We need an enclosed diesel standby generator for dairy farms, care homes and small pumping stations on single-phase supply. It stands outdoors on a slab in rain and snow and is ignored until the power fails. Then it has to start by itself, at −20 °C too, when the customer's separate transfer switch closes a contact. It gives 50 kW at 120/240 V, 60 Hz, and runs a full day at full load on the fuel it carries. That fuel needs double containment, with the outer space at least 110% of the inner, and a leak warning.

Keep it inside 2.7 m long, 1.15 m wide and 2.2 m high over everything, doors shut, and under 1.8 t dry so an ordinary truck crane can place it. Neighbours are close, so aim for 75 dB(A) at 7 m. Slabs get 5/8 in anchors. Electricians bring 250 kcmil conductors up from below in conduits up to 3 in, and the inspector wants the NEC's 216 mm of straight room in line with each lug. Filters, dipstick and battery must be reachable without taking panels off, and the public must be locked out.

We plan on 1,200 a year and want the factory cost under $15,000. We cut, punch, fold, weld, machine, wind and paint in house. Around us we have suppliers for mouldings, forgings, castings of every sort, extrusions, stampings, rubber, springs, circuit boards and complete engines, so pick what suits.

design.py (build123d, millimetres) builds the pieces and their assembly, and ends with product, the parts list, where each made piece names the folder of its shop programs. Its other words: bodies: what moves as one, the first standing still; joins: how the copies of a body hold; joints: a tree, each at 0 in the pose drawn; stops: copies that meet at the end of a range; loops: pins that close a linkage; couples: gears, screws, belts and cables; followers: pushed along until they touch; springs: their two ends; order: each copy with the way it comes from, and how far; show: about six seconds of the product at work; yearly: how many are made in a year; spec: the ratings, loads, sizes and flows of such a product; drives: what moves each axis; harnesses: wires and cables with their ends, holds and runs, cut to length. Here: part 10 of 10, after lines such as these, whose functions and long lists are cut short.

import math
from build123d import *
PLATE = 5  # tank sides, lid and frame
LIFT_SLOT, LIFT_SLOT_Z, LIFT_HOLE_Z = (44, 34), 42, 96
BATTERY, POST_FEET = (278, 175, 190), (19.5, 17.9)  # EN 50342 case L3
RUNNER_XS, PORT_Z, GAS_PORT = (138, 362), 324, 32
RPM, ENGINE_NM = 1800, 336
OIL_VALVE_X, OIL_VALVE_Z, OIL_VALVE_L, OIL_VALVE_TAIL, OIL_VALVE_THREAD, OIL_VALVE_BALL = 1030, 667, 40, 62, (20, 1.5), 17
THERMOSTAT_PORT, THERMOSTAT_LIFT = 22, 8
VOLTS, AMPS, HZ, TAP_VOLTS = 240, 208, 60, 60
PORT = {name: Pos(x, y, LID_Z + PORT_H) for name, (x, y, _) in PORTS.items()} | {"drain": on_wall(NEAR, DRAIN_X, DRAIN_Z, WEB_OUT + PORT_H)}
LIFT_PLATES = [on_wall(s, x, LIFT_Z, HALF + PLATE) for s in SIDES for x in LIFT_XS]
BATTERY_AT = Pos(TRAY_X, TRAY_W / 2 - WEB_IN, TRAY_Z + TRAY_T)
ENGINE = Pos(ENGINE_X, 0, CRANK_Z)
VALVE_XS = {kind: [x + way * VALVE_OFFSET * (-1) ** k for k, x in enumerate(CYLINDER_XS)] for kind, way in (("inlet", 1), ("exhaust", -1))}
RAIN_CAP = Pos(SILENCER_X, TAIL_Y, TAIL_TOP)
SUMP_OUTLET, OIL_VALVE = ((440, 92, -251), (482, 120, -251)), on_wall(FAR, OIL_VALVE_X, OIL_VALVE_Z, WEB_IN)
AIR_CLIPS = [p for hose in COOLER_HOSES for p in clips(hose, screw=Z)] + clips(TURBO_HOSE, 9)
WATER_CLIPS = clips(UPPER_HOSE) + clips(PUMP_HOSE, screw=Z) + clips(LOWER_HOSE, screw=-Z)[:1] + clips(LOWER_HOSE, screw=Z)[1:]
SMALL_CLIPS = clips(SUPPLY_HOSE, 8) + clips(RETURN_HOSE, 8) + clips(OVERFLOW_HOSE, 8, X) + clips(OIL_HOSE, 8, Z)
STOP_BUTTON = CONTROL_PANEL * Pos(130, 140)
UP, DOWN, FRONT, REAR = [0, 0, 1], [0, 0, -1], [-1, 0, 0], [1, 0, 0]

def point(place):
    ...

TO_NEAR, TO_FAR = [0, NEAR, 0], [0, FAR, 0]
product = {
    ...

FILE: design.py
    "spec": {"size": [2388, 940, 1905], "grams": 1588000,
             "volts": VOLTS, "amps": AMPS, "hz": HZ, "watts": 50000, "ka": 2, "watts_lost": 6000, "cooling": "IC01", "ip": "IP23",
             "hot": {"Engine block-1": 90, "Turbine housing-1": 500},
             "flows": [{"of": "coolant", "bar": 1, "in": point(WATER_CLIPS[2]), "out": point(WATER_CLIPS[0]), "open": {"thermostat": THERMOSTAT_LIFT}},
                       {"of": "air", "bar": 1, "in": point(AIR_CLIPS[4]), "out": point(ENGINE * Pos(RUNNER_XS[0], 80, PORT_Z))},
                       {"of": "exhaust", "bar": 0.05, "in": point(ENGINE * Pos(VALVE_XS["exhaust"][0], -80, PORT_Z)), "out": point(RAIN_CAP * Pos(0, 0, -10)), "open": {"rain cap": 70}},
                       {"of": "diesel", "bar": 0.3, "in": point(PORT["supply"] * Pos(0, 0, -570)), "out": point(SMALL_CLIPS[1] * Pos(0, 0, 20)), "bore": 6},
                       {"of": "oil", "bar": 0.02, "in": point(ENGINE * Pos(SUMP_OUTLET[0]) * Pos(0, 0, 10)), "out": point(OIL_VALVE * Pos(0, 0, OIL_VALVE_TAIL - 5)),
                        "open": {"oil drain": 90}, "shut": {"oil drain": 0}, "bore": 6}],
             "loads": [{"joint": "crank", "newton_metres": ENGINE_NM}, {"joint": "injection drive", "newton_metres": 15}, {"in": "Inner tank-1", "bar": 0.3},
                       {"on": "Lifting plate-1", "newtons": 15600, "way": UP, "at": point(LIFT_PLATES[0] * Pos(0, LIFT_SLOT_Z + LIFT_SLOT[0] / 2, -PLATE / 2))}],  # half the weight, as two slings can carry it all, doubled for the jerk
             "mates": [["Flywheel housing-1", "SAE housing 3"], ["Adapter-1", "SAE adaptor 3"], ["Flywheel-1", "SAE flywheel 11.5"], ["Drive disc-1", "SAE disc 11.5"],
                       ["Control panel-1", "22 mm hole", point(STOP_BUTTON), TO_NEAR],
                       *[["Battery-1", f"battery post {pole}", point(BATTERY_AT * Pos(s * (BATTERY[0] / 2 - 28), 32 - BATTERY[1] / 2, BATTERY[2])), UP] for s, pole in ((1, "+"), (-1, "-"))]]},
}
